We've got a hire company that wants its own six-axis robot arm. They rent arms by the month to small moulding and assembly shops, to unload machines and place parts. It would be about 600 a year. It has to carry 5 kg, gripper included, with the weight centred up to 100 mm in front of the tool face, and reach 940 mm from the base axis to the wrist centre. It should swing at least 150° to each side, with the base turning at 200°/s or better and the last two axes at 500°/s. It has to come back to a point within ±0.1 mm.

The hirers are rough. Their programs do run an arm into its end stops, and I don't want that to cost us a main link. A fitter must be able to change any motor, or the cable that works hardest, at the customer's without parting the main links. Two people carry it in, so 60 kg at most. It sits in store for up to three months between hires and must still know its position when it's switched on. The shops are dusty but dry, so IP50.

It has to fit what they own. The stands take four M16 bolts on 302 x 234 mm. The grippers use four M6 on a 63 mm circle, a 20 mm centring spigot, and a 5 mm and a 6 mm dowel opposite each other on an 83 mm circle. The cabinets hold six 220 V drives and plug in through two size 10 B industrial connectors. The arm without cabinet should cost us no more than €6,000 to build. We have our own sheet metal, assembly, milling and turning, and the usual suppliers for mouldings, forgings, gears, castings, extrusions, printed parts, coatings and electronics.

## Design

**1. What the load does at full stretch**

The links are 427 mm (shoulder to elbow), 110 mm up to the forearm's roll axis, 445 mm along it and 131 mm from wrist centre to tool face. The shoulder stands 55 mm ahead of the base axis. Stretched, the wrist centre lies 55 + 427 + √(110² + 445²) = 940 mm out. A 425 mm upper arm would fall 2 mm short.

The load's centre is then 427 + 458 + 231 = 1,116 mm from the shoulder, and 49 N there makes 55 N m. The links beyond the shoulder, about 23 kg by estimate, add some 113 N m. So J2 must hold 168 N m, and J3 about 66 N m by the same sum.

**2. Reducers without play**

±0.1 mm at 940 mm decides the gearing. A planetary reducer with 3 arcminutes of play would move the wrist by 0.8 mm. I use strain-wave reducers on all six axes, in the hat type, whose crossed-roller bearing also carries the joint.

| Axis | Motor, ratio | Needs, N m | Rated / peak, N m | Speed, motor rpm |
|---|---|---|---|---|
| J1 | 750 W, 80:1 | inertia only | 99 / 281 | 237°/s, 3,160 |
| J2 | 1,000 W, 101:1 | 168 | 178 / 433 | 267°/s, 4,495 |
| J3 | 400 W, 81:1 | 66 | 77 / 178 | 370°/s, 4,995 |
| J4 | 200 W, 80:1 | 13 | 33 / 73 | 337°/s, 4,493 |
| J5 | 150 W, 51:1 | 13 | 18 / 44 | 600°/s, 5,100 |
| J6 | 100 W, 51:1 | load's offset | 7 / 23 | 588°/s, 4,998 |

Ratings are the lesser of the reducer's limit and motor torque x ratio x 75%. The motors may run at 6,000 rpm. J6 holds 5 kg up to 7/49 = 0.14 m off its axis. J1 turns about 15 kg m² at full stretch (estimate), so its peak torque reaches full speed in 15 x 4.14 / 281 = 0.22 s. Every motor has a brake.

**3. A one-sided arm, so that motors come out sideways**

A forked upper arm would be stiffer, but it would shut in the shoulder and elbow motors. I put the upper arm on one side of both joints and the motors on the other. Motor, plate, seal and wave generator form one unit, which slides out with the arm propped and still bolted on.

The upper arm is a closed box, about 130 x 55 mm with 5.5 mm walls. J2's peak of 433 N m on a section modulus of about 60,000 mm³ gives 7 MPa, so stiffness sets its size, not strength. It bolts to the reducers with sixteen M5 on Ø110 and sixteen M4 on Ø86.

**4. Cables through three joints and round two**

J1, J4 and J5 must pass cables along their axes, so their motors stand aside:

- J1 drives by gears, 30 to 48 teeth of module 1.5, at 58.5 mm centres. The cables pass a Ø23 sleeve.
- J4 has a belt, 20 to 32 teeth, and a Ø16 sleeve.
- J5 has a one-to-one belt. Its cables cross on the other side, through a hollow journal.

J2 and J3 have motors in line, so their cables go outside, in a 19.2 mm conduit clamped to the upper arm. Hollow drives there would hide the hardest-worked cable inside two joints. Outside, it unplugs behind a lid on the turret and under the elbow's two covers, and is changed as one part.

Only 100 mm of cable lies along J5. Its 120° of turn makes 1,200° a metre, too much for a jacket or screen, so J6's encoder lines cross there as twisted fine wires.

**5. Stops that give before the castings**

J1's stop is a Ø14 neck of soft steel in a polyurethane sleeve. The sleeve takes a slow overrun. In a full-speed one (½ x 15 x 4.14² = 128 J) the neck bends, and the post is knocked out and renewed. Pin and sleeve meet at 171°, 1° past the working limit.

J3 has a sleeved post at its upper end and a bare Ø20 stud at its lower end, both soft and pressed in. The stud meets the elbow 75° down, 1° past the working limit. The forearm's axis then passes 110 + 427 x cos 75° = 221 mm from J2's, and the turret's barrel and a rolled forearm's cover edge need 87 + 105 = 192 mm. A stop at 81° would leave only 177 mm. A stalled drive and the arm's weight put (178 + 66) / 0.036 = 6.8 kN on the stud. J2's stop lies inside the joint, where a sleeved post meets a steel segment. A stalled drive and the arm's weight put (433 + 168) / 0.072 = 8.3 kN on it.

**6. Keeping position in store**

The encoders are absolute and count turns on battery power. A board behind the rear plate carries two 3.6 V lithium cells, each behind a diode, so one can be changed while the other holds. Six encoders at 0.1 mA use 1.3 Ah in three months, and one AA cell of about 2.5 Ah covers that. Zero marks on every joint show the right motor turn if the count is ever lost.

**7. Making 600 a year**

- Base, turret, upper arm, elbow, forearm and wrist: sand-cast A356, heat treated to T6, milled at the seats. Billet would waste most of its metal and can't give a closed box. Die casting can't core that box either, and its tools are dear for 600. Sand asks for 1° of draft, 2 mm of stock on seats and openings that hold the cores.
- Motor plates, gear case, neck, tool flange, side lids and wrist cap: turned or milled 6061-T6.
- J1 gears: 16MnCr5, hobbed and case hardened, with their fits ground.
- Stop posts: turned C45, left soft.
- Rear plate, bottom cover, turret lid, brackets, saddle and stop segment: laser cut, some bent.
- Five covers: moulded ABS V0 in two-plate moulds, with walls mostly 2.5 to 3 mm thick.
- Bought: motors, reducers, belts, bearings, seals, buffers, connectors, conduit and glands.

**8. Assembly and service**

1. Build the J1 reducer, gear case and wheel under the turret, lower it into the base and bolt it from below.
2. Slide the J1 motor plate up two guide pins, which line it up before seal or gears meet.
3. Add the J2 reducer and stop segment, the upper arm, then the J2 motor unit from the far side.
4. Add the elbow with its reducer, then the J3 motor unit.
5. Build forearm and wrist on the bench, bolt them to the elbow from behind, and fit the J4 drive.
6. Lay the harnesses, fit the earth screws, close the covers on liquid gasket and set the zeros.

J1's motor comes out through the foot, so the arm must be lifted off its stand unless the stand is open below. J6's needs the tool flange and its reducer off first.

**9. Check against the brief**

- 5 kg, centred 100 mm out: met for static holding, where J2 needs 168 N m, its motor gives 241 N m and its reducer bears 281 N m as a cycle's mean. Against the rated 178 N m J2 has only 6% in hand, on an estimated weight, so the links have to be weighed and the sum redone, and a hard cycle at full stretch has to be tested for heat and reducer life.
- 940 mm reach: met, 55 + 427 + 458 = 940 mm.
- 150° each side: met, 170°.
- 200 and 500°/s: met by gearing, at 237, 600 and 588°/s. Torque at those speeds is to be tested.
- ±0.1 mm: to be tested. J1's gears alone have 0.12 mm of play at 36 mm radius, ahead of 50:1, which is 0.06 mm at the wrist.
- 60 kg: met, 53 kg.
- End-stop crashes: J1 and the upper end of J3 are designed for them, to be tested. Missed at J3's lower end, whose stud is meant to hold a stalled drive (to be tested) but isn't sized for a full-speed overrun. Missed for J2, whose stop is sized for a stalled drive (to be tested) but not for a full-speed overrun; after one, post, socket, segment screws and reducer need an overhaul. J2 needs a longer soft post outside the joint, on a larger radius, that bends before link or reducer suffers; its size has to be worked out, and it may cost some swing. J4 to J6 have controller limits only. An overrun of J4 winds up the harness inside it, with its 220 V lines, so J4 needs a stop, whose form has to be worked out. J5 needs a renewable stop that acts before the wrist strikes the forearm; its place has to be worked out, and it may cost a few degrees.
- Changing motors and the outer cable: met as far as the main links go, but J6's motor needs the tool flange off, and J1's needs the arm off a closed stand.
- Three months in store: met by the sum above, if at least one cell is fresh.
- IP50: to be tested.
- Stand and gripper: met, with Ø18 holes for M16 on 302 x 234 mm, four M6 on Ø63, a Ø20 H7 bore, and 5 and 6 mm dowel holes opposite each other on Ø83.
- 220 V drives and connectors: met in voltage and size, with six 220 V motors and two 10 B housings. Whether the cabinets' drives suit the motors' currents and encoders, and their connectors the arm's pin layout, isn't shown and has to be asked of the buyer.
- €6,000: not costed, so the whole parts list has to be priced at 600 a year before release. Sand castings, laser-cut small parts and simple moulds serve it.

Besides the stops of J2, J4 and J5, two weak spots remain. Near J2's forward end the conduit flexes on about R46 by estimate, where R67 is usual, so it is a wearing part. It holds 220 V lines and their earth wires, so its loop at the shoulder must be laid anew to keep R67; the length has to be worked out, and the loop may stand out further. The other is J3's lower stop in a full-speed overrun, which no controller prevents. A rolled forearm touches the turret 79° down, so the stud has only 4° to bend in, and it meets the elbow just 36 mm off J3's axis. How thick it must be and where it must stand, to stop the forearm in time and spare its socket, has to be worked out.

**10. Four stops and a tight conduit**

The arm modelled below still has J2's inner stop, J3's plain lower stud, no stop on J4 or J5 and the tight conduit loop. All five hold up its release: the stops of J2, J3 and J5 touch the castings, and an overrun of J4 or the tight loop can bare a live wire.

design.py (build123d, millimetres) builds the pieces and their assembly, and ends with product, the parts list, where each made piece names the folder of its shop programs. Part 1 of 4:

FILE: design.py
"""Six-axis industrial arm: 5 kg payload, 940 mm reach, 53 kg.

Each link has a frame of its own, with -x toward the tool and -y on the side of the upper arm ("near").
Motors, reducers, screws and turned pieces are built along z.
"""
from collections import namedtuple
from functools import cache
from math import acos, asin, cos, degrees, pi, radians, sin, sqrt, tan

from build123d import *


J2_X, J2_Z, UPPER_ARM, ELBOW_OFFSET, FOREARM, FLANGE = -55, 423, 427, 110, 445, 131
J2_POSE, J3_POSE, J5_POSE = 30, -1, 40.5
J2_LIMITS, J3_LIMITS, OVERRUN = (-98, 80), (-74, 95), 1  # a buffer is met OVERRUN past each limit

# Trade sizes
DRAFT, STOCK, LEAD, FIT, WIDE_FIT, PRESS, RUBBER_PRESS = 1, 2, 0.5, 0.03, 0.12, 0.04, 0.3
PITCH = {3: 0.5, 4: 0.7, 5: 0.8, 6: 1.0, 8: 1.25, 20: 1.5}
CLEAR = {3: 3.4, 4: 4.5, 5: 5.5, 6: 6.6, 8: 9}
COUNTERBORE = {3: 6.5, 4: 8, 5: 10, 8: 14}
CAP_HEAD = {3: (5.5, 2.5), 4: (7, 3), 5: (8.5, 4), 6: (10, 5), 8: (13, 6)}  # ISO 4762: head, key
BUTTON_HEAD = {3: (5.7, 2), 4: (7.6, 2.5), 5: (9.5, 3), 6: (10.5, 4)}  # ISO 7380
WASHER, WIDE_WASHER = {4: (4.3, 9, 0.8), 5: (5.3, 10, 1)}, (6.4, 18, 1.6)  # ISO 7089; ISO 7093 M6
ORING_WIDE, ORING_DEEP, ORING_LEAD = 1.35, 0.8, (1.2, 30)  # an O-ring's groove, in cords; length and angle of the lead-in that it passes
SEAL_LEAD = (3, 4)  # a shaft enters its lip seal by a cone: so much thinner at the end, and so long
DIMPLE, DIMPLE_DEPTH, SCRIBE = 3, 2, (2, 1)  # zero marks: one on either side of each joint, in line at zero

# AC servo motors with brake and absolute encoder
Servo = namedtuple("Servo", "watts square pilot circle bolt bolts shaft reach key end_screw stator brake encoder grams")
SERVO_1000 = Servo(1000, 80, 70, 90, 6, 4, 19, 35, 6, 5, 83, 32, 26, 3200)
SERVO_750 = Servo(750, 80, 70, 90, 6, 4, 19, 35, 6, 5, 72, 32, 26, 2800)
SERVO_400 = Servo(400, 60, 50, 70, 5, 4, 14, 30, 5, 5, 66, 28, 24, 1600)
SERVO_200 = Servo(200, 60, 50, 70, 5, 4, 14, 30, 5, 5, 46, 28, 24, 1200)
SERVO_150 = Servo(150, 40, 30, 46, 4, 2, 8, 25, 3, 3, 64, 26, 20, 720)
SERVO_100 = Servo(100, 40, 30, 46, 4, 2, 8, 25, 3, 3, 52, 26, 20, 620)
PILOT_HEIGHT, COLLAR, PROUD = 2.5, 4, 0.3  # a hub stands PROUD of its shaft, so that the end screw draws it onto the collar

# Crimp plugs: their section, and how far they go in. A contact bears 20, 9, 5, 5 and 2 A
Plug = namedtuple("Plug", "name width height depth")
MEGA_FIT, MINI_FIT, MICRO_FIT = Plug("Mega-Fit 2x2", 12.7, 13, 11), Plug("Mini-Fit 2x3", 13.8, 9.6, 9), Plug("Micro-Fit 2x3", 9.9, 6.9, 6)
BRAKE_PLUG, ENCODER_PLUG, PLUG_PLAY = Plug("Micro-Fit 2", 3.9, 6.9, 6), Plug("DF11 2x4", 10, 5, 4.5), 0.3

# Angles of sheet steel that hold the wiring. Each has two screws, so far apart and so far off its leg
Angle = namedtuple("Angle", "width foot leg sheet screw apart off")
TIE_ANGLE, LEAD_ANGLE = Angle(26, 22, 66, 3, 4, 13, 15), Angle(24, 16, 44, 2, 4, 13, 11)
PLUG_ANGLE, WRIST_ANGLE = Angle(34, 16, 50, 2, 4, 18, 11), Angle(28, 18, 25, 3, 3, 20, 13)
TIE_WINDOW, TIE_BRIDGE, WIRING_BOSS = (14, 6), 6, 11

# Hat-type strain-wave reducers with crossed-roller bearing, packed with grease
# The hat is clamped and sealed on its rim; inside that lies the diaphragm, which flexes and must touch nothing
Reducer = namedtuple("Reducer", "size outer ring length spline mesh rim ring_circle ring_bolts ring_bolt circle bolts bolt hat_oring spline_oring grams")
SIZE_32 = Reducer(32, 142, 24, 44, 120, 81, 114, 132, 12, 5, 100, 16, 5, (120, 1.5), (88, 1.5), 3000)
SIZE_25 = Reducer(25, 110, 20, 37, 93, 64, 88, 102, 12, 4, 77, 16, 4, (92, 1.5), (68, 1.5), 1350)
SIZE_20 = Reducer(20, 90, 19, 33, 70, 51, 70, 84, 12, 3, 62, 12, 4, (74, 1.5), (53, 1.5), 850)
SIZE_17 = Reducer(17, 80, 16, 32.5, 60, 43, 60, 74, 12, 3, 54, 12, 3, (64, 1.5), (45, 1.5), 600)
SIZE_14 = Reducer(14, 70, 15, 28, 50, 35, 48, 64, 8, 3, 44, 8, 3, (54, 1.5), (37, 1), 410)
J2_UNIT, J3_UNIT = SIZE_32._replace(circle=110), SIZE_25._replace(circle=86)  # their circular splines are drilled to order, on the upper arm's bolt circles
DIAPHRAGM, RELIEF = 0.5, 0.8  # it is so thick and so far behind the rim's face; the piece that faces it is cut back by RELIEF
J1_SEAL, PINION_SEAL, J2_SEAL, J3_SEAL, J6_SEAL = (30, 40, 7), (35, 47, 7), (30, 45, 7), (24, 35, 7), (15, 24, 5)  # ISO 6194: shaft, seat, width

# Sealed thin-section ball bearings, ISO 15. The inputs of J1, J4 and J5 each run in two, on k5 journals and in H7 seats
Bearing = namedtuple("Bearing", "number bore outer width inner_ring shoulder grams")
BALL_50, BALL_35, BALL_10 = Bearing(6810, 50, 65, 7, 55, 60, 52), Bearing(6807, 35, 47, 7, 39, 43, 30), Bearing(6900, 10, 22, 6, 14, 18, 10)
BEARING_PRESS, END_PLAY = 0.01, 0.2
Hollow = namedtuple("Hollow", "bearing bore circle bolts reach")
J1_SHAFT, J4_SHAFT = Hollow(BALL_50, 34, 41, 6, 28), Hollow(BALL_35, 22, 28, 4, 24)
IDLE_BEARING, FLOAT = BALL_50, 0.4  # in a K7 seat, free to slide on its journal, whose shoulder shuts it in

# The motors of J2 and J3 come out from under their covers on a plate, with seal and wave generator
MotorPlate = namedtuple("MotorPlate", "flange spigot circle bolt oring motor_grip")
J2_PLATE, J3_PLATE = MotorPlate(122, 100, 111, 5, (97, 1.5), 10), MotorPlate(94, 78, 85, 4, (75, 1.5), 8)
JOINT_WALL, SPIGOT_ORING = 11, 4  # the spigot's O-ring lies so far behind the hat

# End stops: a polyurethane sleeve on the neck of an unhardened steel post, whose thick shank is pressed into the casting.
# The sleeve takes a slow overrun. In a fast one the neck bends before the casting yields, and the post is then renewed
Post = namedtuple("Post", "neck height sleeve")
BASE_POST, ARM_POST, POST_SHANK, POST_SOCKET, POST_ROOT, POST_BOSS = Post(14, 57, 32), Post(15, 30, 28), 25, 32, 1.2, 39
STUD_D, STUD_HEIGHT, STUD_END, STUD_BOSS = 20, 38, 5, 34  # the elbow's lower stop is a bare, bright stud with a rounded end

# The shoulder's stop lies inside the joint: a sleeved post in the upper arm's hub meets the ends of a steel segment on the reducer's outer ring
SEGMENT_RADII, SEGMENT_HEIGHT, SEGMENT_SEAT, SEGMENT_MIDDLE, SEGMENT_SCREWS = (61, 75.5), 15, 10, 285, (-60, -30, 0, 30, 60)
J2_STOP_R, J2_PIN, J2_PIN_SUNK, J2_STOP_ROOM = 72, Post(12, 10, 18), 14, (164, -64)  # the room: its diameter, and the y of its floor
J2_PIN_SHANK, J2_PIN_BOSS = 18, 34

# Base
FOOT_FRONT, FOOT_REAR, FOOT_HALF, FOOT_TOP, FOOT_RELIEF, FOOT_PAD = -136, 212, 139, 27, 3, 54
ANCHOR_X, ANCHOR_Y, ANCHOR_D, DOWEL_AT = (-113, 189), 117, 18, (56, 126)
DRUM_R, DRUM_TOP, DRUM_WALL, RING_R, RING_TOP = 125, 258, 7, 116, 265
BOX_REAR, BOX_HALF, BOX_EAVES, BOX_TOP, BOX_ROOF = 195, 96, 190, 212, 55
LID_X, LID_Z, LID_SEAT, LID_SIZE = 142, 118, 92, (82, 106, 7)
REAR_SEAT, REAR_Z, REAR_SIZE, SOCKET_Y = 191, 109, (176, 118, 6), 56
SOCKET_SCREWS = (32, 83)  # heavy-duty housing, size 10 B
HATCH_D, HATCH_SEAT, HATCH_CIRCLE, HATCH_OPENING = 250, 8, 238, 224
STOP_R, STOP_SEAT, STOP_BOSS, KNOCK_OUT = 141, BOX_TOP - 1.5, (44, 173), 12  # the post's boss hangs under the box's roof: width, underside
BOARD_SIZE, BOARD_SCREWS, BOARD_PILLAR, CELL_Y = (68, 88, 1.6), (58, 34), 8, 32

# J1 drive
CASE_D, CASE_BOSS, CASE_CIRCLE, CASE_SEAT, CASE_BOTTOM, CASE_ROOF, LEDGE_UNDER = 220, 182, 202, 216, 185, 213, 202
CASE_BORE, CASE_ROOM, CASE_ROOM_X, CASE_ORING, PLATE_RIM = 100, 140, -14, (145, 2), 3
GUIDE_PIN, GUIDE_SUNK, GUIDE_PLAY, GUIDE_CIRCLE, GUIDE_ANGLES = (8, 45), 15, 0.2, 160, (51, -51)
GEAR_MODULE, PINION_TEETH, WHEEL_TEETH, GEAR_FACE, BACKLASH = 1.5, 30, 48, 14, 0.06
J1_MOTOR_X = -GEAR_MODULE * (PINION_TEETH + WHEEL_TEETH) / 2
J1_PLATE, J1_PLATE_D, J1_PLATE_CIRCLE, J1_PLATE_ANGLES = 15, 206, 170, (27, 75, 117, -117, -75, -27)
J1_HAT, J1_SLEEVE_BORE, J1_SLEEVE_TOP, J1_SLEEVE_END, SLEEVE_FLANGE = 274, 23, 286, 162, 4
PINION_WASHER, PINION_ORING, WEEP = (36, 3), (27, 1.5), (6, 4)
J1_SPLINE, J1_MOTOR_Z = J1_HAT - SIZE_32.length, CASE_BOTTOM - J1_PLATE
BASE_TIE, J1_LEAD, FOREARM_TIE = 60, (-10, -46), (-255, 4)
CLIP_X, CLIP_BORE, CLIP_SCREW, CLIP_RISE, CLIP_TAB = -345, {"cable": 3.5, "signal": 2.8}, 11, 10, 2

# Turret
DISC_R, DISC_UNDER, DISC_TOP, LUG_R, LUG_Z, STOP_PIN = 123, 266, 294, 14, (269, 289), (12, 32)
PIN_MOUTH, PIN_SUNK = 15, 1
NECK_FRONT, NECK_NEAR, NECK_FAR, BARREL_R, BARREL_NEAR, BARREL_FAR = -110, -48, 24, 87, -52, 22
TURRET_SIDE = ((NECK_FRONT, 285), (NECK_FRONT, 350, 30), (-133, 392), (-55, 440), (10, 428), (126, 312), (126, 285))
J2_HAT, J2_MOTOR_Y, J2_WELL, J2_MOUTH, J2_LEAD = -24, -6, 136, (152, 6.5), (0, -42)  # the mouth gives room to cut the hat's groove
FACET_ANGLE, FACET_WIDTHS, SKIRT = 32, ((284, 30), (380, 3)), 4  # the facet on the neck's near front corner tapers upward: z, width
TURRET_LID = ((-32, 304, 6), (106, 304, 6), (106, 322, 6), (54, 374, 6), (30, 374, 6), (-32, 330, 6))  # over the harness's clamp and plugs
TURRET_WINDOW = ((-19, 316, 5), (88, 316, 5), (88, 329, 5), (57, 360, 5), (26, 360, 5), (-19, 328, 5))
TURRET_LID_SEAT, TURRET_LID_SHEET, TURRET_LID_SCREWS = 25, 2, ((-26, 311), (38, 310), (98, 313), (42, 367))
J1_CLIP_AT, J1_CLIP_SEAT, J1_CLIP_RISE, J1_CLIP_BORE = (-12.5, 323), -32, 25, 13
TURRET_PLUGS_AT, TURRET_PLUGS_LEAN, TURRET_EARTHS = (51.5, 339), -45, ((54, 353), (80, 323))
TURRET_PLUGS = {"J34m": (Plug("Mini-Fit 2x6", 26.4, 9.6, 9), 13), "J56m": (Plug("Micro-Fit 2x7", 21.9, 6.9, 6), 25),  # each so high on its bracket
                "J34e": (Plug("DF11 2x7", 16, 5, 4.5), 35), "J56e": (Plug("DF11 2x8", 18, 5, 4.5), 44)}
J2_COVER_R, J2_COVER_CIRCLE, J2_COVER_HALF, J2_COVER_END, J2_DUCT = 82, 151, 50, 142, (22, 66, 128)
TURRET_FITTING, FITTING_SEAT, FITTING_BORE, BUSH = (28, 333), -46, 18, (11, 19.4, 8)
FITTING_D, FITTING_HEIGHT, FITTING_CIRCLE, FITTING_SPIGOT, FITTING_SUNK, FITTING_HOLE = 54, 21, 40, 30, 7, 6
GLAND_D, GLAND, GLAND_NUT, GLAND_THREAD, CONDUIT, SADDLE = 24, 20, (25, 6), (20, 9), 19.2, 18.6
GLAND_BORE, BEND_RISE, BEND_R, BEND_D, BEND_SOCKET, BEND_CLOCKED = 14.5, 86, 32, 18.5, (22, 12), 141  # the turret's gland is a swept bend, turned toward the shoulder's hub: the filled conduit can't bend so tightly

# Upper arm
ARM_HALF, ARM_INNER, SHOULDER_INNER, ELBOW_INNER = 66, -62, -53, -58
ARM_FACE = ((-87, -100), (-87, 8, 50), (-111, 52, 40), (-122, 362, 50), (-95, 412, 30), (-95, 500))  # y, z of the outer face
SHOULDER_RECESS, SHOULDER_FLOOR, ELBOW_RECESS, ELBOW_FLOOR = 132, -81, 102, -92
ELBOW_RIM, ELBOW_RIM_FACE, SWELL = 118, -98, 38  # a closed rim stands round the elbow's recess; the face swells away from it at this angle
TROUGH = ((45, -98), (95, -104), (145, -109), (195, -111), (245, -112), (295, -111), (345, -107), (395, -102))  # z, y of its floor
TROUGH_HALF, BEAD_X, BEAD_Z, BEAD_R = 23, 32, (66, 348), 4
CLAMP_Z, CLAMP_SEAT, CLAMP_SCREWS, CLAMP_BAR, STRAP = 223, -121, 104, (122, 18, 8), 2
TROUGH_DIMPLES = ((119, -106.5), (185, -110.5), (248, -112))  # z, y
ARM_WALL, ARM_CORE_HOLE, ARM_CORE_HOLES = 5.5, 40, ((0, 160), (0, 220), (0, 280))
BUFFER_SEAT, ARM_EARTH, ARM_EARTH_SEAT = ARM_INNER - STOCK, (15, 174), -111.5  # the earth screw lies on a pad in the trough, behind the conduit
ELBOW_STUD = (-48.5, 350.4)
ELBOW_POST = (30, 330.5)

# Elbow
ELBOW_FRONT, ELBOW_REAR, ELBOW_NEAR, ELBOW_FAR, ELBOW_UNDER, ELBOW_TOP = -77, 80, -59, 101, 56, 177
ELBOW_R, ELBOW_SEAT, J3_COVER_SEAT, ELBOW_FITTING = 65, -57, -5, (9, 131)
J3_HAT, J3_MOTOR_Y, ELBOW_WALL, J3_LEAD, ELBOW_EARTHS = -43, -25, 6.5, (0, 31.5), ((-42, 116), (-42, 134))
PLUG_PLATE_X, PLUG_PLATE_AT, PLUG_PLATE, PLUG_PLATE_SCREWS = 31, (-10, 162), (30, 32, 2), ((-6, 0), (6, 0))  # it hangs from a lug under the roof
ELBOW_PLUGS = {"motors": (TURRET_PLUGS["J56m"][0], -14), "encoders": (TURRET_PLUGS["J34e"][0], -25)}
J4_RING_BLEND = 4
J3_COVER_R, J3_COVER_TOP, J3_COVER_SUNK, J3_PILLAR, J3_PILLARS = 59, 54, 4, 120, ((-43, 0), (43, 0), (0, -43))
J3_COVER_GATE, GATE_RELIEF = 15, (8, 1)  # the cover's seat is relieved under the vestige of its gate: z; diameter, depth
REAR_PILLAR, REAR_PILLARS = 40, ((-39, 157), (-39, 92), (76, 73), (20, 159))
J4_RING_R, J4_RING_END = 56.5, -90
J4_SPLINE, J4_WALL, J4_LEDGE, J4_PLATE, J4_MOTOR_Y, J4_EARS = -75, -65, -30, 6, 56.7, (47, 37)  # belt 245-5M
J4_HAT = J4_SPLINE - SIZE_20.length

# Neck and forearm
NECK_D, NECK_BEAD, NECK_THROAT, NECK_CIRCLE, NECK_SPIGOT, NECK_WEB = 110, 114, 92, 58, 44, 10
NECK_BORE, NECK_CHAMBERS, J4_CARRIER, J4_SLEEVE = 72, ((98, 31, 57), (82, 57, 104)), (78, 9, 15), (20, 16, 26, 85)
ARM_REAR, ARM_SIDE, ARM_R, FORK_HALF, FORK_ROOT, WEB_SEAT = -208, 80, 50, 56, -359, 63
SIDE_COVER, COVER_WALL, COVER_LUG, COVER_MID, FAR_INSET, FAR_REAR = 15, 2.5, 4, -360, 2, -220
PANEL, PANEL_INSET, COVER_HOLE = 3, 10.5, 3.8  # the screw holes leave room for the long covers' shrinkage
FOREARM_WALL, FOREARM_ROOM, FOREARM_EARTH = 5, 57, (-338, -22)
J5_MOTOR_X, J5_PLATE, J5_SLOTS = -320, (86, 46, 5), (70, 14)  # belt 350-5M, with the slots between its runs
J5_RING_SEAT, J5_MOTOR_Y, J5_CAP, J5_BEARING_IN = -62, -66.5, 3, 3  # the cap's bearing stands inside the hat
J5_HAT = J5_RING_SEAT - SIZE_17.ring
J5_SPLINE, J5_INPUT_REACH = J5_HAT + SIZE_17.length, J5_HAT - J5_MOTOR_Y + SERVO_150.reach
JOURNAL_PILOT, JOURNAL_FLANGE, JOURNAL_CIRCLE, JOURNAL_BORE, LINER = 66, (78, 4), 72, 42, (38, 20)
BELT_PITCH, BELT_LINE, BELT_BACK, BELT_WIDTH, BELT_TOOTH = 5, 0.57, 1.7, 9, 3  # HTD 5M
GROOVE_DEPTH, GROOVE_ROOT, GROOVE_FLARE, GROOVE_TIP = 2.2, 1.6, 6, 0.5  # the HTD 5M pulley groove
SMALL_PULLEY, LARGE_PULLEY, PULLEY_FACE, RIM_D, RIM = 20, 32, 10, 37, 1

# Wrist
WRIST_FRONT, WRIST_REAR, WRIST_HALF, WRIST_HIGH, WRIST_BOSS_R, WRIST_BOSS = -48, 45, 46, 48, 47, 55
NOSE_R, NOSE_END, NOSE_PAD, CAP, CAP_SCREWS, FLANGE_THICK = 46.5, -115, 14, 8, (76, 80), 15
J6_HAT, J6_MOTOR_X, WRIST_WALL, J5_WALL = -91, -79, 6, J5_SPLINE + 10
WRIST_SHOULDER = 10  # the block's front corners fall back by so much
WRIST_BRACKET, WRIST_CLIPS, WRIST_EARTH, WRIST_EARTH_SEAT = (23.5, 0), 19, (22, -34), 29
TOOL_CIRCLE, TOOL_RIM_CIRCLE, TOOL_PINS = 63, 83, (5, 6)
TOOL_PILOT = (20, 6)  # an H7 bore centres it

X, Y, Z = Vector(1, 0, 0), Vector(0, 1, 0), Vector(0, 0, 1)
ORIGIN = Vector(0, 0, 0)


# Sketches and bodies. Across x a sketch is in (y, z), across y in (x, z), across z in (x, y).

def spot(axis, level, u=0, v=0):
    return Vector(level, u, v) if axis.X else Vector(u, level, v) if axis.Y else Vector(u, v, level)


def spots(axis, level, pairs):
    return [spot(axis, level, *pair) for pair in pairs]


def circle(d, count, start=0, at=(0, 0)):
    """Points on a bolt circle; count is a number, or the angles themselves."""
    angles = [start + 360 * k / count for k in range(count)] if isinstance(count, int) else count
    return [(at[0] + d / 2 * cos(radians(a)), at[1] + d / 2 * sin(radians(a))) for a in angles]


def grid(width, height, at=(0, 0)):
    return [(at[0] + i * width / 2, at[1] + j * height / 2) for i, j in ((-1, -1), (1, -1), (1, 1), (-1, 1))]


def span(u0, u1, v0, v1, r=0):
    return [(u0, v0, r), (u1, v0, r), (u1, v1, r), (u0, v1, r)]


def oblong(width, height, r=0, at=(0, 0)):
    return [(u, v, r) for u, v in grid(width, height, at)]


def rounded(points, radii):
    """The face inside these points, each corner rounded by its radius."""
    bends = []
    for k, (p, r) in enumerate(zip(points, radii)):
        a, b = (points[k - 1] - p).normalized(), (points[(k + 1) % len(points)] - p).normalized()
        half = acos(max(-1, min(1, a.dot(b)))) / 2
        bends.append((p + a * (r / tan(half)), p + (a + b).normalized() * (r / sin(half) - r), p + b * (r / tan(half))) if r else (p,))
    edges = []
    for bend, after in zip(bends, bends[1:] + bends[:1]):
        if len(bend) == 3:
            edges.append(Edge.make_three_point_arc(*bend))
        if (after[0] - bend[-1]).length > 1e-6:
            edges.append(Edge.make_line(bend[-1], after[0]))
    return Face(Wire(edges))


def radii_of(corners):
    return [c[2] if len(c) > 2 else 0 for c in corners]


def facing(at, way):
    return Plane(at, x_dir=Y if way.X else X, z_dir=way)


def sketch(axis, level, corners):
    """A face across the axis, through corners (u, v) or (u, v, radius)."""
    return rounded([spot(axis, level, *c[:2]) for c in corners], radii_of(corners))


def prism(axis, corners, start, end):
    return Solid.extrude(sketch(axis, start, corners), spot(axis, end - start))


def drafted(axis, corners, parting, *ends, draft=DRAFT):
    """A sketch on the parting, drawn with draft to one end or to both."""
    halves = []
    for end in ends:
        plane = facing(spot(axis, parting), spot(axis, end - parting).normalized())
        points, radii = [plane.to_local_coords(spot(axis, parting, *c[:2])) for c in corners], radii_of(corners)
        face = rounded(points, radii)
        face = face if face.normal_at().Z > 0 else rounded(points[::-1], radii[::-1])
        halves.append(plane.location * Solid.extrude_taper(face, Z * abs(end - parting), draft))
    return halves[0].fuse(*halves[1:]) if halves[1:] else halves[0]


def spun(at, way, section):
    """A revolve about the line through at, from points (radius, height) or (radius, height, fillet)."""
    face = rounded([Vector(c[0], 0, c[1]) for c in section], radii_of(section))
    return Plane(at, z_dir=way).location * Solid.revolve(face, 360, Axis.Z)


def rod(at, way, d, start, end, bore=0):
    return spun(at, way, [(bore / 2, start), (d / 2, start), (d / 2, end), (bore / 2, end)])


def remove(*solids):
    add(list(solids), mode=Mode.SUBTRACT)


def edges_at(shape, axis, level):
    """The edges that lie in the plane across the axis at that level."""
    return [e for e in shape.edges() if all(abs((e @ t).dot(axis) - level) < 0.01 for t in (0, 0.3, 0.6, 1))]


# Machined features. Each cuts the piece being built, and is noted for its program. way points out of the metal.

FEATURES = []


def note(kind, way, **sizes):
    FEATURES.append(dict(kind=kind, way=way, **sizes))


def faced(way, level, corners):
    """An open face, milled flat."""
    note("face", way, level=level, corners=corners)
    remove(Solid.extrude(sketch(way, level, corners), way * 3 * STOCK))


def pocket(way, floor, corners, depth, cored=0):
    """A pocket with a convex outline; where it is cored, only so wide a margin is left to cut."""
    note("pocket", way, level=floor, corners=corners, depth=depth, cored=cored)
    remove(Solid.extrude(sketch(way, floor, corners), way * depth))


def bore(at, way, d, depth, cored=0, island=0, lead=LEAD, above=0, in_line=False):
    """A round seat with a lead-in. cored: the hole that is there already; above: how far the metal rises round its mouth;
    in_line: it is finished from the other side, together with the seats there."""
    note("bore", way, at=at, d=d, depth=depth, cored=cored, island=island, lead=lead, above=above, in_line=in_line)
    mouth = [(d / 2, -lead), (d / 2 + lead, 0)] if lead else [(d / 2, above)]
    remove(spun(at, way, [(island / 2, -depth), (d / 2, -depth), *mouth, (island / 2, mouth[-1][1])]))


def spotface(at, way, d, above=3 * STOCK, cored=0, island=0):
    bore(at, way, d, 0, cored, island, 0, above)


def broken_edge(at, way, d, half=False):
    """A chamfer round a recess that a hand meets, or round its lower half."""
    note("break", way, at=at, d=d, lead=LEAD, half=half)
    cone = spun(at, way, [(0, -LEAD), (d / 2, -LEAD), (d / 2 + 2 * LEAD, LEAD), (0, LEAD)])
    remove(cone.split(Plane(at), Keep.BOTTOM) if half else cone)


def backface(at, way, d, through):
    """A seat for screw heads on the blind side of a ledge, cut through its bore."""
    note("back", way, at=at, d=d, through=through, width=2 * STOCK)
    remove(rod(at, way, d, -2 * STOCK, 0))


def oring_d(ring):
    return sum(ring)


def groove_body(at, way, ring):
    cord = ring[1]
    return rod(at, way, oring_d(ring) + ORING_WIDE * cord, -ORING_DEEP * cord, 0, oring_d(ring) - ORING_WIDE * cord)


def face_groove(at, way, ring):
    """For an O-ring (bore, cord) between two faces that are bolted metal to metal."""
    note("groove", way, at=at, d=oring_d(ring), width=ORING_WIDE * ring[1], depth=ORING_DEEP * ring[1])
    remove(groove_body(at, way, ring))


def spigot_groove(d, z, ring):
    width, floor = ORING_WIDE * ring[1], d - 2 * ORING_DEEP * ring[1]
    note("spigot groove", Z, d=d, floor=floor, end=z + width / 2, width=width)
    remove(rod(Z * z, Z, d, -width / 2, width / 2, floor))


def oring_lead(at, way, d):
    """A slim cone at the blind end of a bore, cut through it."""
    length, angle = ORING_LEAD
    note("lead", way, at=at, d=d, length=length, angle=angle)
    remove(spun(at, way, [(0, length), (d / 2, length), (d / 2 + length * tan(radians(angle)), 0), (0, 0)]))


def hat_seat(at, way, unit, **rough):
    """The relief over a reducer's diaphragm, and the groove for the O-ring on its rim."""
    bore(at, way, unit.rim, RELIEF, lead=0, **rough)
    face_groove(at, way, unit.hat_oring)


def drill_body(at, way, d, depth, point=140):
    return spun(at, way, [(0, -depth - d / 2 / tan(radians(point / 2))), (d / 2, -depth), (d / 2, 1), (0, 1)])


def holes(points, way, d, depth, reamed=False):
    """Through holes."""
    note("ream" if reamed else "drill", way, points=points, d=d, depth=depth + 0.5)
    remove(*[rod(p, way, d, -depth - 0.5, 1) for p in points])


def dimple(at, way, d=DIMPLE, depth=DIMPLE_DEPTH):
    """A blind hole, drilled in the jig."""
    note("drill", way, points=[at], d=d, depth=depth, dimple=True)
    remove(drill_body(at, way, d, depth, 118))


def scribe(y, start, end):
    """An upright line on the near side."""
    width, depth = SCRIBE
    pocket(-Y, y + depth, span(-width / 2, width / 2, start, end, width / 2 - 0.05), depth + 0.5)


def pin_hole(at, way, d, depth):
    """A blind hole, reamed H7."""
    note("ream", way, points=[at], d=d, depth=depth - 0.5)
    remove(rod(at, way, d, -depth, 1), drill_body(at, way, d - 0.3, depth + 1))


def countersunk_pin_hole(at, way, d, depth, mouth):
    """A through hole, reamed H7."""
    note("ream", way, points=[at], d=d, depth=depth + 5, mouth=mouth)
    remove(spun(at, way, [(0, -depth - 1), (d / 2, -depth - 1), (d / 2, (d - mouth) / 2), (mouth / 2 + 1, 1), (0, 1)]))


def deburred(points, way, d):
    """A light countersink where holes come out."""
    note("drill", way, points=points, d=d, depth=1, mouth=d + 2 * LEAD)
    remove(*[spun(p, way, [(0, -LEAD), (d / 2, -LEAD), (d / 2 + 2 * LEAD, LEAD), (0, LEAD)]) for p in points])


def head_seats(points, way, d, sunk):
    note("counterbore", way, points=points, d=d, depth=sunk)
    remove(*[rod(p, way, d, -sunk, 0) for p in points])


def counterbored(points, way, size, sunk, depth):
    holes(points, way, CLEAR[size], depth)
    head_seats(points, way, COUNTERBORE[size], sunk)


def tapped(points, way, size, grip, through=False):
    """Holes for screws that reach grip deep, or threads through a wall so thick."""
    thread = grip + (2.5 if through else 2) * PITCH[size]
    depth = thread + 2 * PITCH[size]
    note("tap", way, points=points, d=size, thread=thread, depth=depth)
    core = (size - PITCH[size]) / 2
    section = [(0, -depth - core * tan(radians(20))), (core, -depth), (core, -thread), (size / 2, -thread), (size / 2, 0.5), (0, 0.5)]
    remove(*[spun(p, way, section) for p in points])


def keyway(servo, length):
    """DIN 6885 keyway toward +x."""
    top = servo.shaft / 2 + 0.47 * servo.key
    note("keyway", Z, width=servo.key, top=top, length=length)
    remove(prism(Z, span(0, top, -servo.key / 2, servo.key / 2), 0, length))


def stepped(steps, side):
    """The (radius, z) line of steps (diameter, from, to), outside (side 1) or inside (-1), with each standing edge chamfered."""
    line = []
    for k, (d, start, end) in enumerate(steps):
        if start == end:
            line.append((d / 2, start))
            continue
        stands = [not 0 <= j < len(steps) or (steps[j][1 if j > k else 2] == z and side * (d - steps[j][0]) > 2 * LEAD) for j, z in ((k - 1, start), (k + 1, end))]
        line += [(d / 2 - side * LEAD, start), (d / 2, start + LEAD)] if stands[0] else [(d / 2, start)]
        line += [(d / 2, end - LEAD), (d / 2 - side * LEAD, end)] if stands[1] else [(d / 2, end)]
    return line


def turned(outside, inside=(), end=0):
    """A turned blank along z, from steps (diameter, from, to); a gap between two steps is a cone, and a step of no length its end.
    end: a radius round its top, in place of the chamfer."""
    outer, inner, (d, _, top) = stepped(outside, 1), stepped(inside, -1), outside[-1]
    note("turn", Z, outer=[*outer[:-2], (d / 2, top - end), (d / 2 - end, top)] if end else outer, inner=inner, end=end)
    if end:
        outer = [*outer[:-2], (d / 2, top, end)]
    add(spun(ORIGIN, Z, outer + (inner[::-1] or [(0, outer[-1][1]), (0, outer[0][1])])))


def chamber(d, start, end, mouth):
    """A bore widened behind its mouth."""
    note("chamber", Z, d=d, start=start, end=end, mouth=mouth)
    remove(rod(ORIGIN, Z, d, start, end))


def slab(corners, thickness, edge=0):
    """A milled plate on z = 0; edge: the radius round its top."""
    note("slab", Z, corners=corners, thickness=thickness, edge=edge)
    plate = prism(Z, corners, 0, thickness)
    add(plate.fillet(edge, edges_at(plate, Z, thickness)) if edge else plate)


def ring_bolts(unit, at=(0, 0)):
    return circle(unit.ring_circle, unit.ring_bolts, 180 / unit.ring_bolts, at)


def spline_bolts(unit, at=(0, 0)):
    """Size 14 has its eight screws in four pairs."""
    pairs = [quarter + side for quarter in (0, 90, 180, 270) for side in (-15, 15)]
    return circle(unit.circle, pairs if unit.bolts == 8 else unit.bolts, 180 / unit.bolts, at)


def motor_bolts(servo, at=(0, 0), start=45):
    return circle(servo.circle, servo.bolts, start, at)


def plate_bolts(plate, at=(0, 0)):
    return circle(plate.circle, 4, 22.5, at)


def angle_screws(angle, at=(0, 0), toward=90):
    """The screws of an angle whose foot points that way."""
    return [tuple(Vector(at) + Vector(angle.off, side * angle.apart / 2).rotate(Axis.Z, toward))[:2] for side in (1, -1)]


def joint_wall(centre, mouth, hat, unit, plate):
    """The wall of J2 or J3. The seats of reducer and motor plate are all cut from the near side, in one clamping.
    The seats of the three large outer rings are milled to the middle of H8."""
    bore(spot(Y, mouth, *centre), -Y, unit.outer + FIT, hat - mouth, cored=plate.spigot - 2 * STOCK)
    hat_seat(spot(Y, hat, *centre), -Y, unit, cored=plate.spigot - 2 * STOCK)
    bore(spot(Y, hat + RELIEF, *centre), -Y, plate.spigot, JOINT_WALL + STOCK, cored=plate.spigot - 2 * STOCK)
    backface(spot(Y, hat + JOINT_WALL, *centre), -Y, plate.flange + 1, plate.spigot)
    oring_lead(spot(Y, hat + JOINT_WALL, *centre), -Y, plate.spigot)
    tapped(spots(Y, hat, ring_bolts(unit, centre)), -Y, unit.ring_bolt, JOINT_WALL + STOCK, through=True)
    tapped(spots(Y, hat, plate_bolts(plate, centre)), -Y, plate.bolt, JOINT_WALL, through=True)


# Base: cast foot uppermost, round one upright core

ANCHORS = [(x, y) for x in ANCHOR_X for y in (-ANCHOR_Y, ANCHOR_Y)]
LID_SCREWS = grid(LID_SIZE[0] - 11, LID_SIZE[1] - 11)
REAR_SCREWS = [(y, z * (REAR_SIZE[1] / 2 - 7)) for y in (-76, 0, 76) for z in (-1, 1)]


def shifted(pairs, u, v):
    return [(p[0] + u, p[1] + v, *p[2:]) for p in pairs]


def gable(inset):
    """The cross-section of the connector box above its eaves."""
    slope = (BOX_TOP - BOX_EAVES) / (BOX_HALF - BOX_ROOF)
    side = [(BOX_HALF + 10, 0), (BOX_HALF + 10, BOX_EAVES - 10 * slope - inset), (BOX_ROOF, BOX_TOP - inset, 8)]
    return prism(X, side + [(-c[0], *c[1:]) for c in side[::-1]], 0, FOOT_REAR)


@cache
def base_outside():
    top_r = DRUM_R - (DRUM_TOP - FOOT_TOP) * tan(radians(DRAFT))
    box = drafted(Z, span(40, BOX_REAR, -BOX_HALF, BOX_HALF, 8), FOOT_TOP, BOX_TOP + 1) & gable(0)
    with BuildPart() as part:
        add(drafted(Z, span(FOOT_FRONT, FOOT_REAR, -FOOT_HALF, FOOT_HALF, 14), FOOT_RELIEF, FOOT_TOP, -STOCK))
        fillet(edges_at(part.part, Z, FOOT_TOP), 2)
        remove(prism(Z, span(FOOT_FRONT + FOOT_PAD, FOOT_REAR - FOOT_PAD, -150, 150), -5, FOOT_RELIEF))
        remove(prism(Z, span(-150, 220, FOOT_PAD - FOOT_HALF, FOOT_HALF - FOOT_PAD), -5, FOOT_RELIEF))
        roof = [e for e in box.edges() if e.bounding_box().min.Z > BOX_EAVES - 5]
        add(box.fillet(3, [e for e in roof if abs(e.center().Y) > BOX_HALF - 6 or abs(e.center().X - box.center().X) > 60]))
        add(spun(ORIGIN, Z, [(0, FOOT_TOP), (DRUM_R, FOOT_TOP), (top_r, DRUM_TOP, 2), (RING_R + 0.3, DRUM_TOP), (RING_R, RING_TOP + STOCK), (0, RING_TOP + STOCK)]))
        fillet([e for e in edges_at(part.part, Z, FOOT_TOP) if abs(e.center().Y) <= DRUM_R + 1 and -DRUM_R - 1 <= e.center().X <= BOX_REAR + 1], 4)
    return part.part


@cache
def base_core():
    low_r, ledge_r, mouth_r = DRUM_R - DRUM_WALL, CASE_BOSS / 2 - 1, CASE_D / 2 - STOCK
    box = drafted(Z, span(40, BOX_REAR - 11, 10 - BOX_HALF, BOX_HALF - 10, 8), 22, LEDGE_UNDER - 4) & gable(9)
    well = drafted(Z, span(130, BOX_REAR - 16, 15 - BOX_HALF, BOX_HALF - 15, 8), 24, 11, draft=3)
    with BuildPart() as part:
        add(spun(ORIGIN, Z, [(0, -25), (HATCH_OPENING / 2 - 3, -25), (HATCH_OPENING / 2, FOOT_RELIEF), (HATCH_OPENING / 2, FOOT_TOP - 3), (low_r, FOOT_TOP + 5, 6),
                             (low_r - 3, LEDGE_UNDER - STOCK, 4), (ledge_r, LEDGE_UNDER - STOCK), (ledge_r, CASE_SEAT + STOCK), (mouth_r, CASE_SEAT + STOCK, 3),
                             (mouth_r, RING_TOP), (mouth_r - 3, RING_TOP + 30), (0, RING_TOP + 30)]))
        add([box.fillet(4, edges_at(box, Z, 22)), well.fillet(4, edges_at(well, Z, 11))])
        add(prism(Y, span(128, BOX_REAR - 10, BOX_EAVES - 20, BOX_TOP - 7.5, 4), 16 - BOX_HALF, BOX_HALF - 16) & gable(7.5))
        remove(drafted(Z, oblong(STOP_BOSS[0], STOP_BOSS[0], 14, (STOP_R, 0)), STOP_BOSS[1], BOX_TOP, draft=-5))
        add(prism(Y, oblong(LID_SIZE[0] - 22, LID_SIZE[1] - 22, 11, (LID_X, LID_Z)), -FOOT_HALF, FOOT_HALF) & base_outside())
        add(prism(X, oblong(152, REAR_SIZE[1] - 24, 11, (0, REAR_Z)), LID_X, FOOT_REAR) & base_outside())
    return part.part


def make_base():
    with BuildPart() as part:
        add(base_outside())
        remove(base_core())
        faced(-Z, 0, span(FOOT_FRONT, FOOT_REAR, -FOOT_HALF, FOOT_HALF))
        spotface(spot(Z, HATCH_SEAT), -Z, HATCH_D + 2, above=HATCH_SEAT, cored=HATCH_OPENING)
        tapped(spots(Z, HATCH_SEAT, circle(HATCH_CIRCLE, 6)), -Z, 4, 8)
        holes(spots(Z, 0, ANCHORS), -Z, ANCHOR_D, FOOT_TOP)  # M16 floor bolts
        deburred(spots(Z, FOOT_TOP, ANCHORS), Z, ANCHOR_D)
        holes(spots(Z, 0, [(DOWEL_AT[0], side * DOWEL_AT[1]) for side in (-1, 1)]), -Z, 8, FOOT_TOP, reamed=True)
        faced(Z, RING_TOP, oblong(2 * RING_R + 4, 2 * RING_R + 4))
        bore(spot(Z, RING_TOP), Z, CASE_D, RING_TOP - CASE_SEAT, cored=CASE_D - 2 * STOCK)
        bore(spot(Z, CASE_SEAT), Z, CASE_BOSS + 2, CASE_SEAT - LEDGE_UNDER + 3, cored=CASE_BOSS - 2)
        backface(spot(Z, LEDGE_UNDER), Z, CASE_D, CASE_BOSS + 2)
        holes(spots(Z, CASE_SEAT, circle(CASE_CIRCLE, 8, 22.5)), Z, CLEAR[8], CASE_SEAT - LEDGE_UNDER)
        for side in (-1, 1):
            pocket(Y * side, side * LID_SEAT, oblong(LID_SIZE[0] + 2, LID_SIZE[1] + 2, 7, (LID_X, LID_Z)), 3.5, cored=15)
            tapped(spots(Y, side * LID_SEAT, shifted(LID_SCREWS, LID_X, LID_Z)), Y * side, 3, 10, through=True)
        pocket(X, REAR_SEAT, oblong(REAR_SIZE[0] + 30, REAR_SIZE[1] + 2, 11, (0, REAR_Z)), 3.6, cored=28)
        tapped(spots(X, REAR_SEAT, shifted(REAR_SCREWS, 0, REAR_Z)), X, 4, 11, through=True)
        spotface(spot(Z, STOP_SEAT, STOP_R), Z, BASE_POST.sleeve + 2, above=3)
        bore(spot(Z, STOP_SEAT, STOP_R), Z, POST_SHANK, POST_SOCKET)
        holes([spot(Z, STOP_SEAT - POST_SOCKET, STOP_R)], Z, KNOCK_OUT, STOP_SEAT - POST_SOCKET - STOP_BOSS[1])
        scribe(4 - DRUM_R, DRUM_TOP - 9, DRUM_TOP + 2)  # J1 zero
    return part.part


# Turret: parted through the J1 axis, square to J2

J2_AT = (J2_X, J2_Z)
J2_COVER_SCREWS = circle(J2_COVER_CIRCLE, 6)
PLUG_ANGLE_SCREWS = angle_screws(PLUG_ANGLE, TURRET_PLUGS_AT, TURRET_PLUGS_LEAN)
TURRET_BOSSES = [*PLUG_ANGLE_SCREWS, *TURRET_EARTHS]
BARREL_PLUGS, BARREL_DIMPLES = ((103, 15), (118, 15), (130, 15)), ((180, -46), (204, 8))  # angle from +x, y; the first dimple is J2's zero


def radial(angle):
    return Vector(cos(radians(angle)), 0, sin(radians(angle)))


def neck_facet(wall=0):
    """What is cut off the neck's near front corner, or off the room behind so thick a wall."""
    slope, corner = tan(radians(FACET_ANGLE)), NECK_FRONT + wall / sin(radians(FACET_ANGLE))
    wedge = [(-70, 70 * slope), (-70, -10 * slope), (10, -10 * slope)]
    low, high = (Vector(corner + width, NECK_NEAR, z) for z, width in FACET_WIDTHS)
    return Solid.extrude(sketch(Z, low.Z, shifted(wedge, low.X, low.Y)), high - low)


@cache
def turret_outside():
    plate = rod(ORIGIN, Z, 2 * DISC_R, 250, 300) & drafted(Y, span(-130, 130, DISC_UNDER - 2 * STOCK, DISC_TOP + 2), 0, 130)
    plate = plate.fillet(2, [e for e in plate.edges() if e.center().Z > DISC_TOP - 1 and e.center().Y > 1])
    neck = drafted(Y, TURRET_SIDE, 0, NECK_NEAR, NECK_FAR)
    neck = neck.fillet(6, [e for e in edges_at(neck, Y, NECK_FAR) if e.center().X < -100])
    neck = neck.fillet(5, [e for e in edges_at(neck, Y, NECK_NEAR) + edges_at(neck, Y, NECK_FAR) if 20 < e.center().X < 120 and e.center().Z > 320]) - neck_facet()
    lug = prism(Z, [(-100, -LUG_R - 4), (-100, LUG_R + 4), (-STOP_R - LUG_R, LUG_R - 1, LUG_R - 1), (-STOP_R - LUG_R, 1 - LUG_R, LUG_R - 1)], 260, 295)
    lug &= drafted(Y, span(-170, -90, *LUG_Z), 0, -25, 25)
    front, near, facet = NECK_FRONT - SKIRT, NECK_NEAR - SKIRT, FACET_WIDTHS[0][1] - 2
    skirt = [(front, near + facet * tan(radians(FACET_ANGLE)), 7), (front + facet, near, 12), *span(front, 140, near, NECK_FAR + SKIRT, 10)[1:]]
    with BuildPart() as part:
        add([plate, plate.mirror(Plane.XZ)])
        add(drafted(Z, skirt, DISC_TOP, DISC_TOP + 8, draft=36) & rod(ORIGIN, Z, 2 * DISC_R - 5, 280, 450))
        add(neck & rod(ORIGIN, Z, 2 * DISC_R - 5, 280, 450).fuse(prism(Z, span(-150, -20, -60, 60), 320, 450)))
        add(spun(spot(Y, 0, *J2_AT), Y, [(0, BARREL_NEAR - STOCK), (BARREL_R - 0.5, BARREL_NEAR - STOCK), (BARREL_R + 0.5, 0),
                                         (BARREL_R, BARREL_FAR + STOCK + 0.5, 4), (0, BARREL_FAR + STOCK + 0.5)]))
        add(lug)
        add(drafted(Y, TURRET_LID, NECK_FAR - 4, TURRET_LID_SEAT + STOCK))
    return part.part

@cache
def turret_core():
    centre = spot(Y, 0, *J2_AT)
    room = prism(Y, [(-96, 293, 6), (-96, 400, 6), (24, 400, 6), (102, 322, 6), (102, 293, 6)], NECK_NEAR + 10, NECK_FAR - 9)
    seat_r, hole_r, floor = SIZE_32.outer / 2 - STOCK, J2_PLATE.spigot / 2 - STOCK, J2_HAT + JOINT_WALL + STOCK
    with BuildPart() as part:
        add(room.fillet(4, edges_at(room, Y, NECK_NEAR + 10) + edges_at(room, Y, NECK_FAR - 9)))
        remove(neck_facet(8))
        remove(rod(centre, Y, 2 * BARREL_R - 14, -60, floor), rod(spot(Y, 0, *J1_CLIP_AT), Y, 16, -60, J1_CLIP_SEAT + STOCK))
        remove(*[rod(p, Y, WIRING_BOSS, -60, J1_CLIP_SEAT + STOCK) for p in spots(Y, 0, TURRET_BOSSES)])
        add(spun(centre, Y, [(0, -75), (seat_r - 2, -75), (seat_r, J2_HAT - STOCK, 3), (hole_r, J2_HAT - STOCK), (hole_r, floor),
                             (J2_WELL / 2 + 4, floor, 3), (J2_WELL / 2 - 1, 45), (0, 45)]))
        add(prism(Y, TURRET_WINDOW, 0, TURRET_LID_SEAT + STOCK))
        add(drafted(Y, TURRET_WINDOW, TURRET_LID_SEAT + STOCK, 45, draft=5))
        add(rod(ORIGIN, Z, 30, 240, 300))
        add(spun(ORIGIN, Z, [(79, 245), (112, 245), (112, 285, 4), (79, 285, 4)]))
    return part.part


def make_turret():
    centre, shoulder = spot(Y, 0, *J2_AT), J1_HAT + BALL_50.width + END_PLAY
    with BuildPart() as part:
        add(turret_outside())
        remove(turret_core())
        faced(-Z, DISC_UNDER, oblong(2 * DISC_R + 2, 2 * DISC_R + 2))
        bore(spot(Z, DISC_UNDER), -Z, SIZE_32.outer + FIT, J1_HAT - DISC_UNDER, cored=30)
        hat_seat(Z * J1_HAT, -Z, SIZE_32, cored=30)
        bore(Z * (J1_HAT + RELIEF), -Z, BALL_50.outer, shoulder - J1_HAT - RELIEF, cored=30)
        bore(Z * shoulder, -Z, BALL_50.shoulder, J1_SLEEVE_TOP - shoulder, cored=30)
        tapped(spots(Z, J1_HAT, ring_bolts(SIZE_32)), -Z, 5, 11)
        countersunk_pin_hole(spot(Z, LUG_Z[1], -STOP_R), Z, STOP_PIN[0] - FIT, LUG_Z[1] - LUG_Z[0], PIN_MOUTH)
        spotface(centre + Y * BARREL_NEAR, -Y, 2 * BARREL_R + 4, above=3, cored=SIZE_32.outer - 8)
        spotface(centre + Y * BARREL_FAR, Y, 2 * BARREL_R + 4, above=3, cored=J2_WELL - 2)
        bore(centre + Y * BARREL_NEAR, -Y, *J2_MOUTH, cored=SIZE_32.outer - 8, lead=0)
        joint_wall(J2_AT, BARREL_NEAR + J2_MOUTH[1], J2_HAT, J2_UNIT, J2_PLATE)
        tapped(spots(Y, BARREL_FAR, shifted(J2_COVER_SCREWS, *J2_AT)), Y, 4, 9)
        fitting_seat(TURRET_FITTING, FITTING_SEAT, 8)
        pocket(Y, TURRET_LID_SEAT, span(TURRET_LID[0][0] - 4, TURRET_LID[1][0] + 4, TURRET_LID[0][1] - 3, TURRET_LID[3][1] + 3, 11), 3)
        tapped(spots(Y, TURRET_LID_SEAT, TURRET_LID_SCREWS), Y, 4, 10, through=True)
        head_seats([spot(Y, J1_CLIP_SEAT + STOCK, *J1_CLIP_AT)], Y, 11, STOCK)
        head_seats(spots(Y, J1_CLIP_SEAT + STOCK, TURRET_BOSSES), Y, WIRING_BOSS + 2, STOCK)
        tapped(spots(Y, J1_CLIP_SEAT, [J1_CLIP_AT, *TURRET_BOSSES]), Y, 4, 8)
        scribe(-DISC_R, DISC_UNDER - 2, DISC_UNDER + 11)  # J1 zero
        for angle, y in BARREL_PLUGS:
            tapped([centre + Y * y + radial(angle) * BARREL_R], radial(angle), 4, 6)
        for angle, y in BARREL_DIMPLES:
            dimple(centre + Y * y + radial(angle) * BARREL_R, radial(angle))
    return part.part


def fitting_seat(at, level, wall):
    spotface(spot(Y, level, *at), -Y, FITTING_D + 2, above=3)
    bore(spot(Y, level, *at), -Y, FITTING_SPIGOT, wall + 1)
    tapped(spots(Y, level, circle(FITTING_CIRCLE, 4, 45, at)), -Y, 4, wall, through=True)


# Upper arm: a hollow box, parted on its inner face, through which three prints hold the core

ARM_ENDS = ((0, BARREL_R, SHOULDER_INNER, SHOULDER_RECESS, SHOULDER_FLOOR, J2_UNIT, J2_HAT), (UPPER_ARM, ARM_HALF, ELBOW_INNER, ELBOW_RECESS, ELBOW_FLOOR, J3_UNIT, J3_HAT))
CLAMP_HOLES = [(-CLAMP_SCREWS / 2, 0), (CLAMP_SCREWS / 2, 0)]
J2_PIN_AT = circle(2 * J2_STOP_R, [SEGMENT_MIDDLE - 180 + sum(J2_LIMITS) / 2])[0]  # at mid-range it lies opposite the segment


def trough(wall=0):
    half = TROUGH_HALF + wall
    return Solid.make_loft([sketch(Z, z, [(-half, y + wall, 4 + wall), (half, y + wall, 4 + wall), (half + 8, y - 45), (-half - 8, y - 45)]).outer_wire() for z, y in TROUGH])


def swell(wall=0):
    """What lies before the face where it rises from the elbow's rim, or before the room behind so thick a wall."""
    land, crest, foot = ARM_FACE[-1][0] - 0.5 + wall, ARM_FACE[3][0] - BEAD_R + wall, ELBOW_RIM / 2 + 2 + wall / 3
    top = foot + (land - crest) / tan(radians(SWELL))
    return spun(Z * UPPER_ARM, Y, [(0, land), (foot, land, 4), (top, crest, 40), (top + 30, crest), (top + 30, crest - 20), (0, crest - 20)])


@cache
def upper_arm_outside():
    with BuildSketch(Plane.XZ.offset(-ARM_INNER)) as plan:
        Circle(BARREL_R)
        with Locations((0, UPPER_ARM / 2)):
            SlotCenterToCenter(UPPER_ARM, 2 * ARM_HALF, rotation=90)
        fillet([v for v in plan.vertices() if 10 < v.Y < BARREL_R], 70)
    outer_face = prism(X, [*ARM_FACE, (0, ARM_FACE[-1][1]), (0, ARM_FACE[0][1])], -100, 100)
    low, high = (spot(X, 0, y + 1, z) for y, z, _ in ARM_FACE[2:4])
    slope, run = (high - low).normalized(), BEAD_Z[1] - BEAD_Z[0]
    bead = [(0, 0), (BEAD_R, 0, BEAD_R - 0.5), (BEAD_R, run, BEAD_R - 0.5), (0, run)]
    with BuildPart() as part:
        extrude(plan.sketch, 70, taper=DRAFT)
        add(outer_face, mode=Mode.INTERSECT)
        fillet([e for e in part.edges() if e.bounding_box().max.Y < -80 and not (e.geom_type == GeomType.LINE and abs((e % 0.5).X) > 0.99)], 5)
        remove(trough())
        add([spun(low + X * x + slope * (BEAD_Z[0] - low.Z), slope, bead) for x in (-BEAD_X, BEAD_X)])
        remove(swell())
        add(spun(Z * UPPER_ARM, Y, [(0, ELBOW_FLOOR), (ELBOW_RIM / 2 + 0.2, ELBOW_FLOOR), (ELBOW_RIM / 2, ELBOW_RIM_FACE, 1), (0, ELBOW_RIM_FACE)]))
        for z, r, inner, recess, floor, _, _ in ARM_ENDS:
            add(spun(Z * z, Y, [(0, ARM_INNER), (r - 0.2, ARM_INNER), (r - 0.5, inner + STOCK), (0, inner + STOCK)]))
            remove(spun(Z * z, Y, [(0, floor - 1.5), (recess / 2 - 2 * STOCK, floor - 1.5, 3), (recess / 2 + 13, floor - 42), (0, floor - 42)]))
        for x, _ in CLAMP_HOLES:
            add(spun(spot(Y, 0, x, CLAMP_Z), Y, [(0, -112), (10, -112), (9, CLAMP_SEAT - STOCK), (0, CLAMP_SEAT - STOCK)]))
        add(spun(spot(Y, ARM_EARTH_SEAT, *ARM_EARTH), -Y, [(0, -4), (5.5, -4), (5, STOCK), (0, STOCK)]))
    return part.part


@cache
def upper_arm_core():
    half, back = ARM_HALF - ARM_WALL - 0.5, ARM_INNER - ARM_WALL
    low, high, end = shifted(ARM_FACE[2:5], ARM_WALL, -1)
    room = prism(X, [(back, low[1] + 8, 5), (low[0], low[1] + 8, 5), high, (*end[:2], 5), (back, end[1], 5)], -half, half)
    with BuildPart() as part:
        add(room.fillet(4, edges_at(room, X, -half) + edges_at(room, X, half)))
        remove(trough(ARM_WALL), swell(ARM_WALL))
        for (x, z), boss in ((ELBOW_STUD, STUD_BOSS), (ELBOW_POST, POST_BOSS)):  # each stop's boss runs on into the hub
            remove(prism(Y, oblong(boss, boss + 50, boss / 2 - 0.5, (x, z + 25)), -130, 0))
        remove(rod(ORIGIN, Y, J2_STOP_ROOM[0] + 2 * ARM_WALL, J2_STOP_ROOM[1] - 7, 0))
        remove(rod(spot(Y, 0, *J2_PIN_AT), Y, J2_PIN_BOSS, J2_STOP_ROOM[1] - J2_PIN_SUNK - ARM_WALL, 0))
        remove(rod(spot(Y, 0, *ARM_EARTH), Y, 20, -130, ARM_EARTH_SEAT + 14))
        remove(*[rod(spot(Y, 0, x, CLAMP_Z), Y, 20, -130, CLAMP_SEAT + 18) for x, _ in CLAMP_HOLES])
        for z, _, inner, _, floor, unit, hat in ARM_ENDS:
            hub, web, r, dish = unit.outer / 2 + 8, hat - unit.length + STOCK, unit.spline / 2 - STOCK, unit.mesh / 2 - 1
            remove(spun(Z * z, Y, [(0, 0), (hub, 0), (hub, floor - 20), (hub + 11, floor - 42), (0, floor - 42)]), prism(Y, oblong(140, 80, 0, (0, z)), -130, 0))
            add(spun(Z * z, Y, [(0, web - 8), (dish - 4, web - 8, 3), (dish, web), (r - 1, web, 3), (r, inner + STOCK), (r - 2, inner + 20), (0, inner + 20)]))
        r = ARM_CORE_HOLE / 2 - STOCK
        add([spun(p, Y, [(0, -10), (r, -10), (r, 0), (r - 2, 25), (0, 25)]) for p in spots(Y, ARM_INNER, ARM_CORE_HOLES)])
    return part.part


def make_upper_arm():
    with BuildPart() as part:
        add(upper_arm_outside())
        remove(upper_arm_core())
        for z, r, inner, recess, floor, unit, hat in ARM_ENDS:
            room, heads = J2_STOP_ROOM if unit is J2_UNIT else (unit.outer + 4, hat - unit.ring - unit.ring_bolt - 2)
            web = hat - unit.length
            spotface(spot(Y, inner, 0, z), Y, 2 * r + 2, above=3, cored=unit.spline - 8)
            bore(spot(Y, inner, 0, z), Y, room, inner - heads, cored=unit.spline - 8)
            bore(spot(Y, heads, 0, z), Y, unit.spline, heads - web, cored=unit.mesh - 8)
            holes(spots(Y, web, spline_bolts(unit, (0, z))), Y, CLEAR[unit.bolt], web - floor + STOCK)
            spotface(spot(Y, floor, 0, z), -Y, recess, above=11)
            broken_edge(spot(Y, ELBOW_RIM_FACE if z else ARM_FACE[0][0], 0, z), -Y, recess, half=not z)
            dimple(spot(Y, inner - 6, -r, z), -X)  # J2 and J3 zero
        for x, _ in CLAMP_HOLES:
            spotface(spot(Y, CLAMP_SEAT, x, CLAMP_Z), -Y, 22, above=2)
        tapped(spots(Y, CLAMP_SEAT, shifted(CLAMP_HOLES, 0, CLAMP_Z)), -Y, 6, 10)
        for z, y in TROUGH_DIMPLES:
            dimple(spot(Y, y, 0, z), -Y)
        for at, head, shank in ((ELBOW_STUD, STUD_D + 2 * LEAD, STUD_D), (ELBOW_POST, ARM_POST.sleeve, POST_SHANK)):
            spotface(spot(Y, BUFFER_SEAT, *at), Y, head + 1, above=3)
            bore(spot(Y, BUFFER_SEAT, *at), Y, shank, POST_SOCKET)
        bore(spot(Y, J2_STOP_ROOM[1], *J2_PIN_AT), Y, J2_PIN_SHANK, J2_PIN_SUNK)
        spotface(spot(Y, ARM_EARTH_SEAT, *ARM_EARTH), -Y, 12, above=STOCK)
        tapped([spot(Y, ARM_EARTH_SEAT, *ARM_EARTH)], -Y, 4, 7)
        for at in spots(Y, ARM_INNER, ARM_CORE_HOLES):
            bore(at, Y, ARM_CORE_HOLE, ARM_WALL + 1, cored=ARM_CORE_HOLE - 2 * STOCK, lead=0)
    return part.part


# Elbow housing: parted through the J3 axis, square to J4

J4_AT = (0, ELBOW_OFFSET)
J4_PLATE_SCREWS = [(J4_EARS[0], ELBOW_OFFSET + side * J4_EARS[1]) for side in (-1, 1)]


def from_near(angle):
    """The way out of a face that is round about x, so far up from the near side."""
    return Vector(0, -cos(radians(angle)), sin(radians(angle)))


def elbow_box(inset, r=12):
    return [(ELBOW_NEAR + inset, ELBOW_UNDER + inset, 32 - inset), (ELBOW_FAR - inset, ELBOW_UNDER + inset, r),
            (ELBOW_FAR - inset, ELBOW_TOP - inset, 44 - inset), (ELBOW_NEAR + inset, ELBOW_TOP - inset, r)]


def j3_cover_outline(inset):
    r = J3_COVER_R - inset
    return [(-r, -r, r - 3), (r, -r, r - 3), (r, J3_COVER_TOP - inset, 16 - inset), (-r, J3_COVER_TOP - inset, 16 - inset)]


@cache
def elbow_outside():
    rear, leg = ELBOW_REAR + STOCK, J3_COVER_SEAT + J3_COVER_SUNK
    section = [(ELBOW_NEAR, -75), (leg, -75), (leg, ELBOW_UNDER, 32), *elbow_box(0)[1:]]
    with BuildSketch(Plane.XZ) as side:
        Circle(ELBOW_R)
        Polygon((-61, -22), (61, -22), (rear, ELBOW_UNDER - 4), (rear, 190), (ELBOW_FRONT, 190), (ELBOW_FRONT, 22), align=None)
        fillet([v for v in side.vertices() if abs(v.X - ELBOW_FRONT) < 0.1 and v.Y < 30], 80)
    foot, blend = J4_RING_R + 0.1, J4_RING_BLEND
    ring = [(0, -70), (foot + blend, -70), (foot + blend, ELBOW_FRONT), (foot, ELBOW_FRONT, blend), (J4_RING_R - 0.2, J4_RING_END - STOCK), (0, J4_RING_END - STOCK)]
    with BuildPart() as part:
        add(drafted(X, section, 0, ELBOW_FRONT, rear))
        fillet(edges_at(part.part, X, ELBOW_FRONT), 3)
        extrude(side.sketch, 120, both=True, mode=Mode.INTERSECT)
        add(spun(spot(X, 0, *J4_AT), X, ring) & drafted(X, section, 0, J4_RING_END - 2 * STOCK))
    return part.part
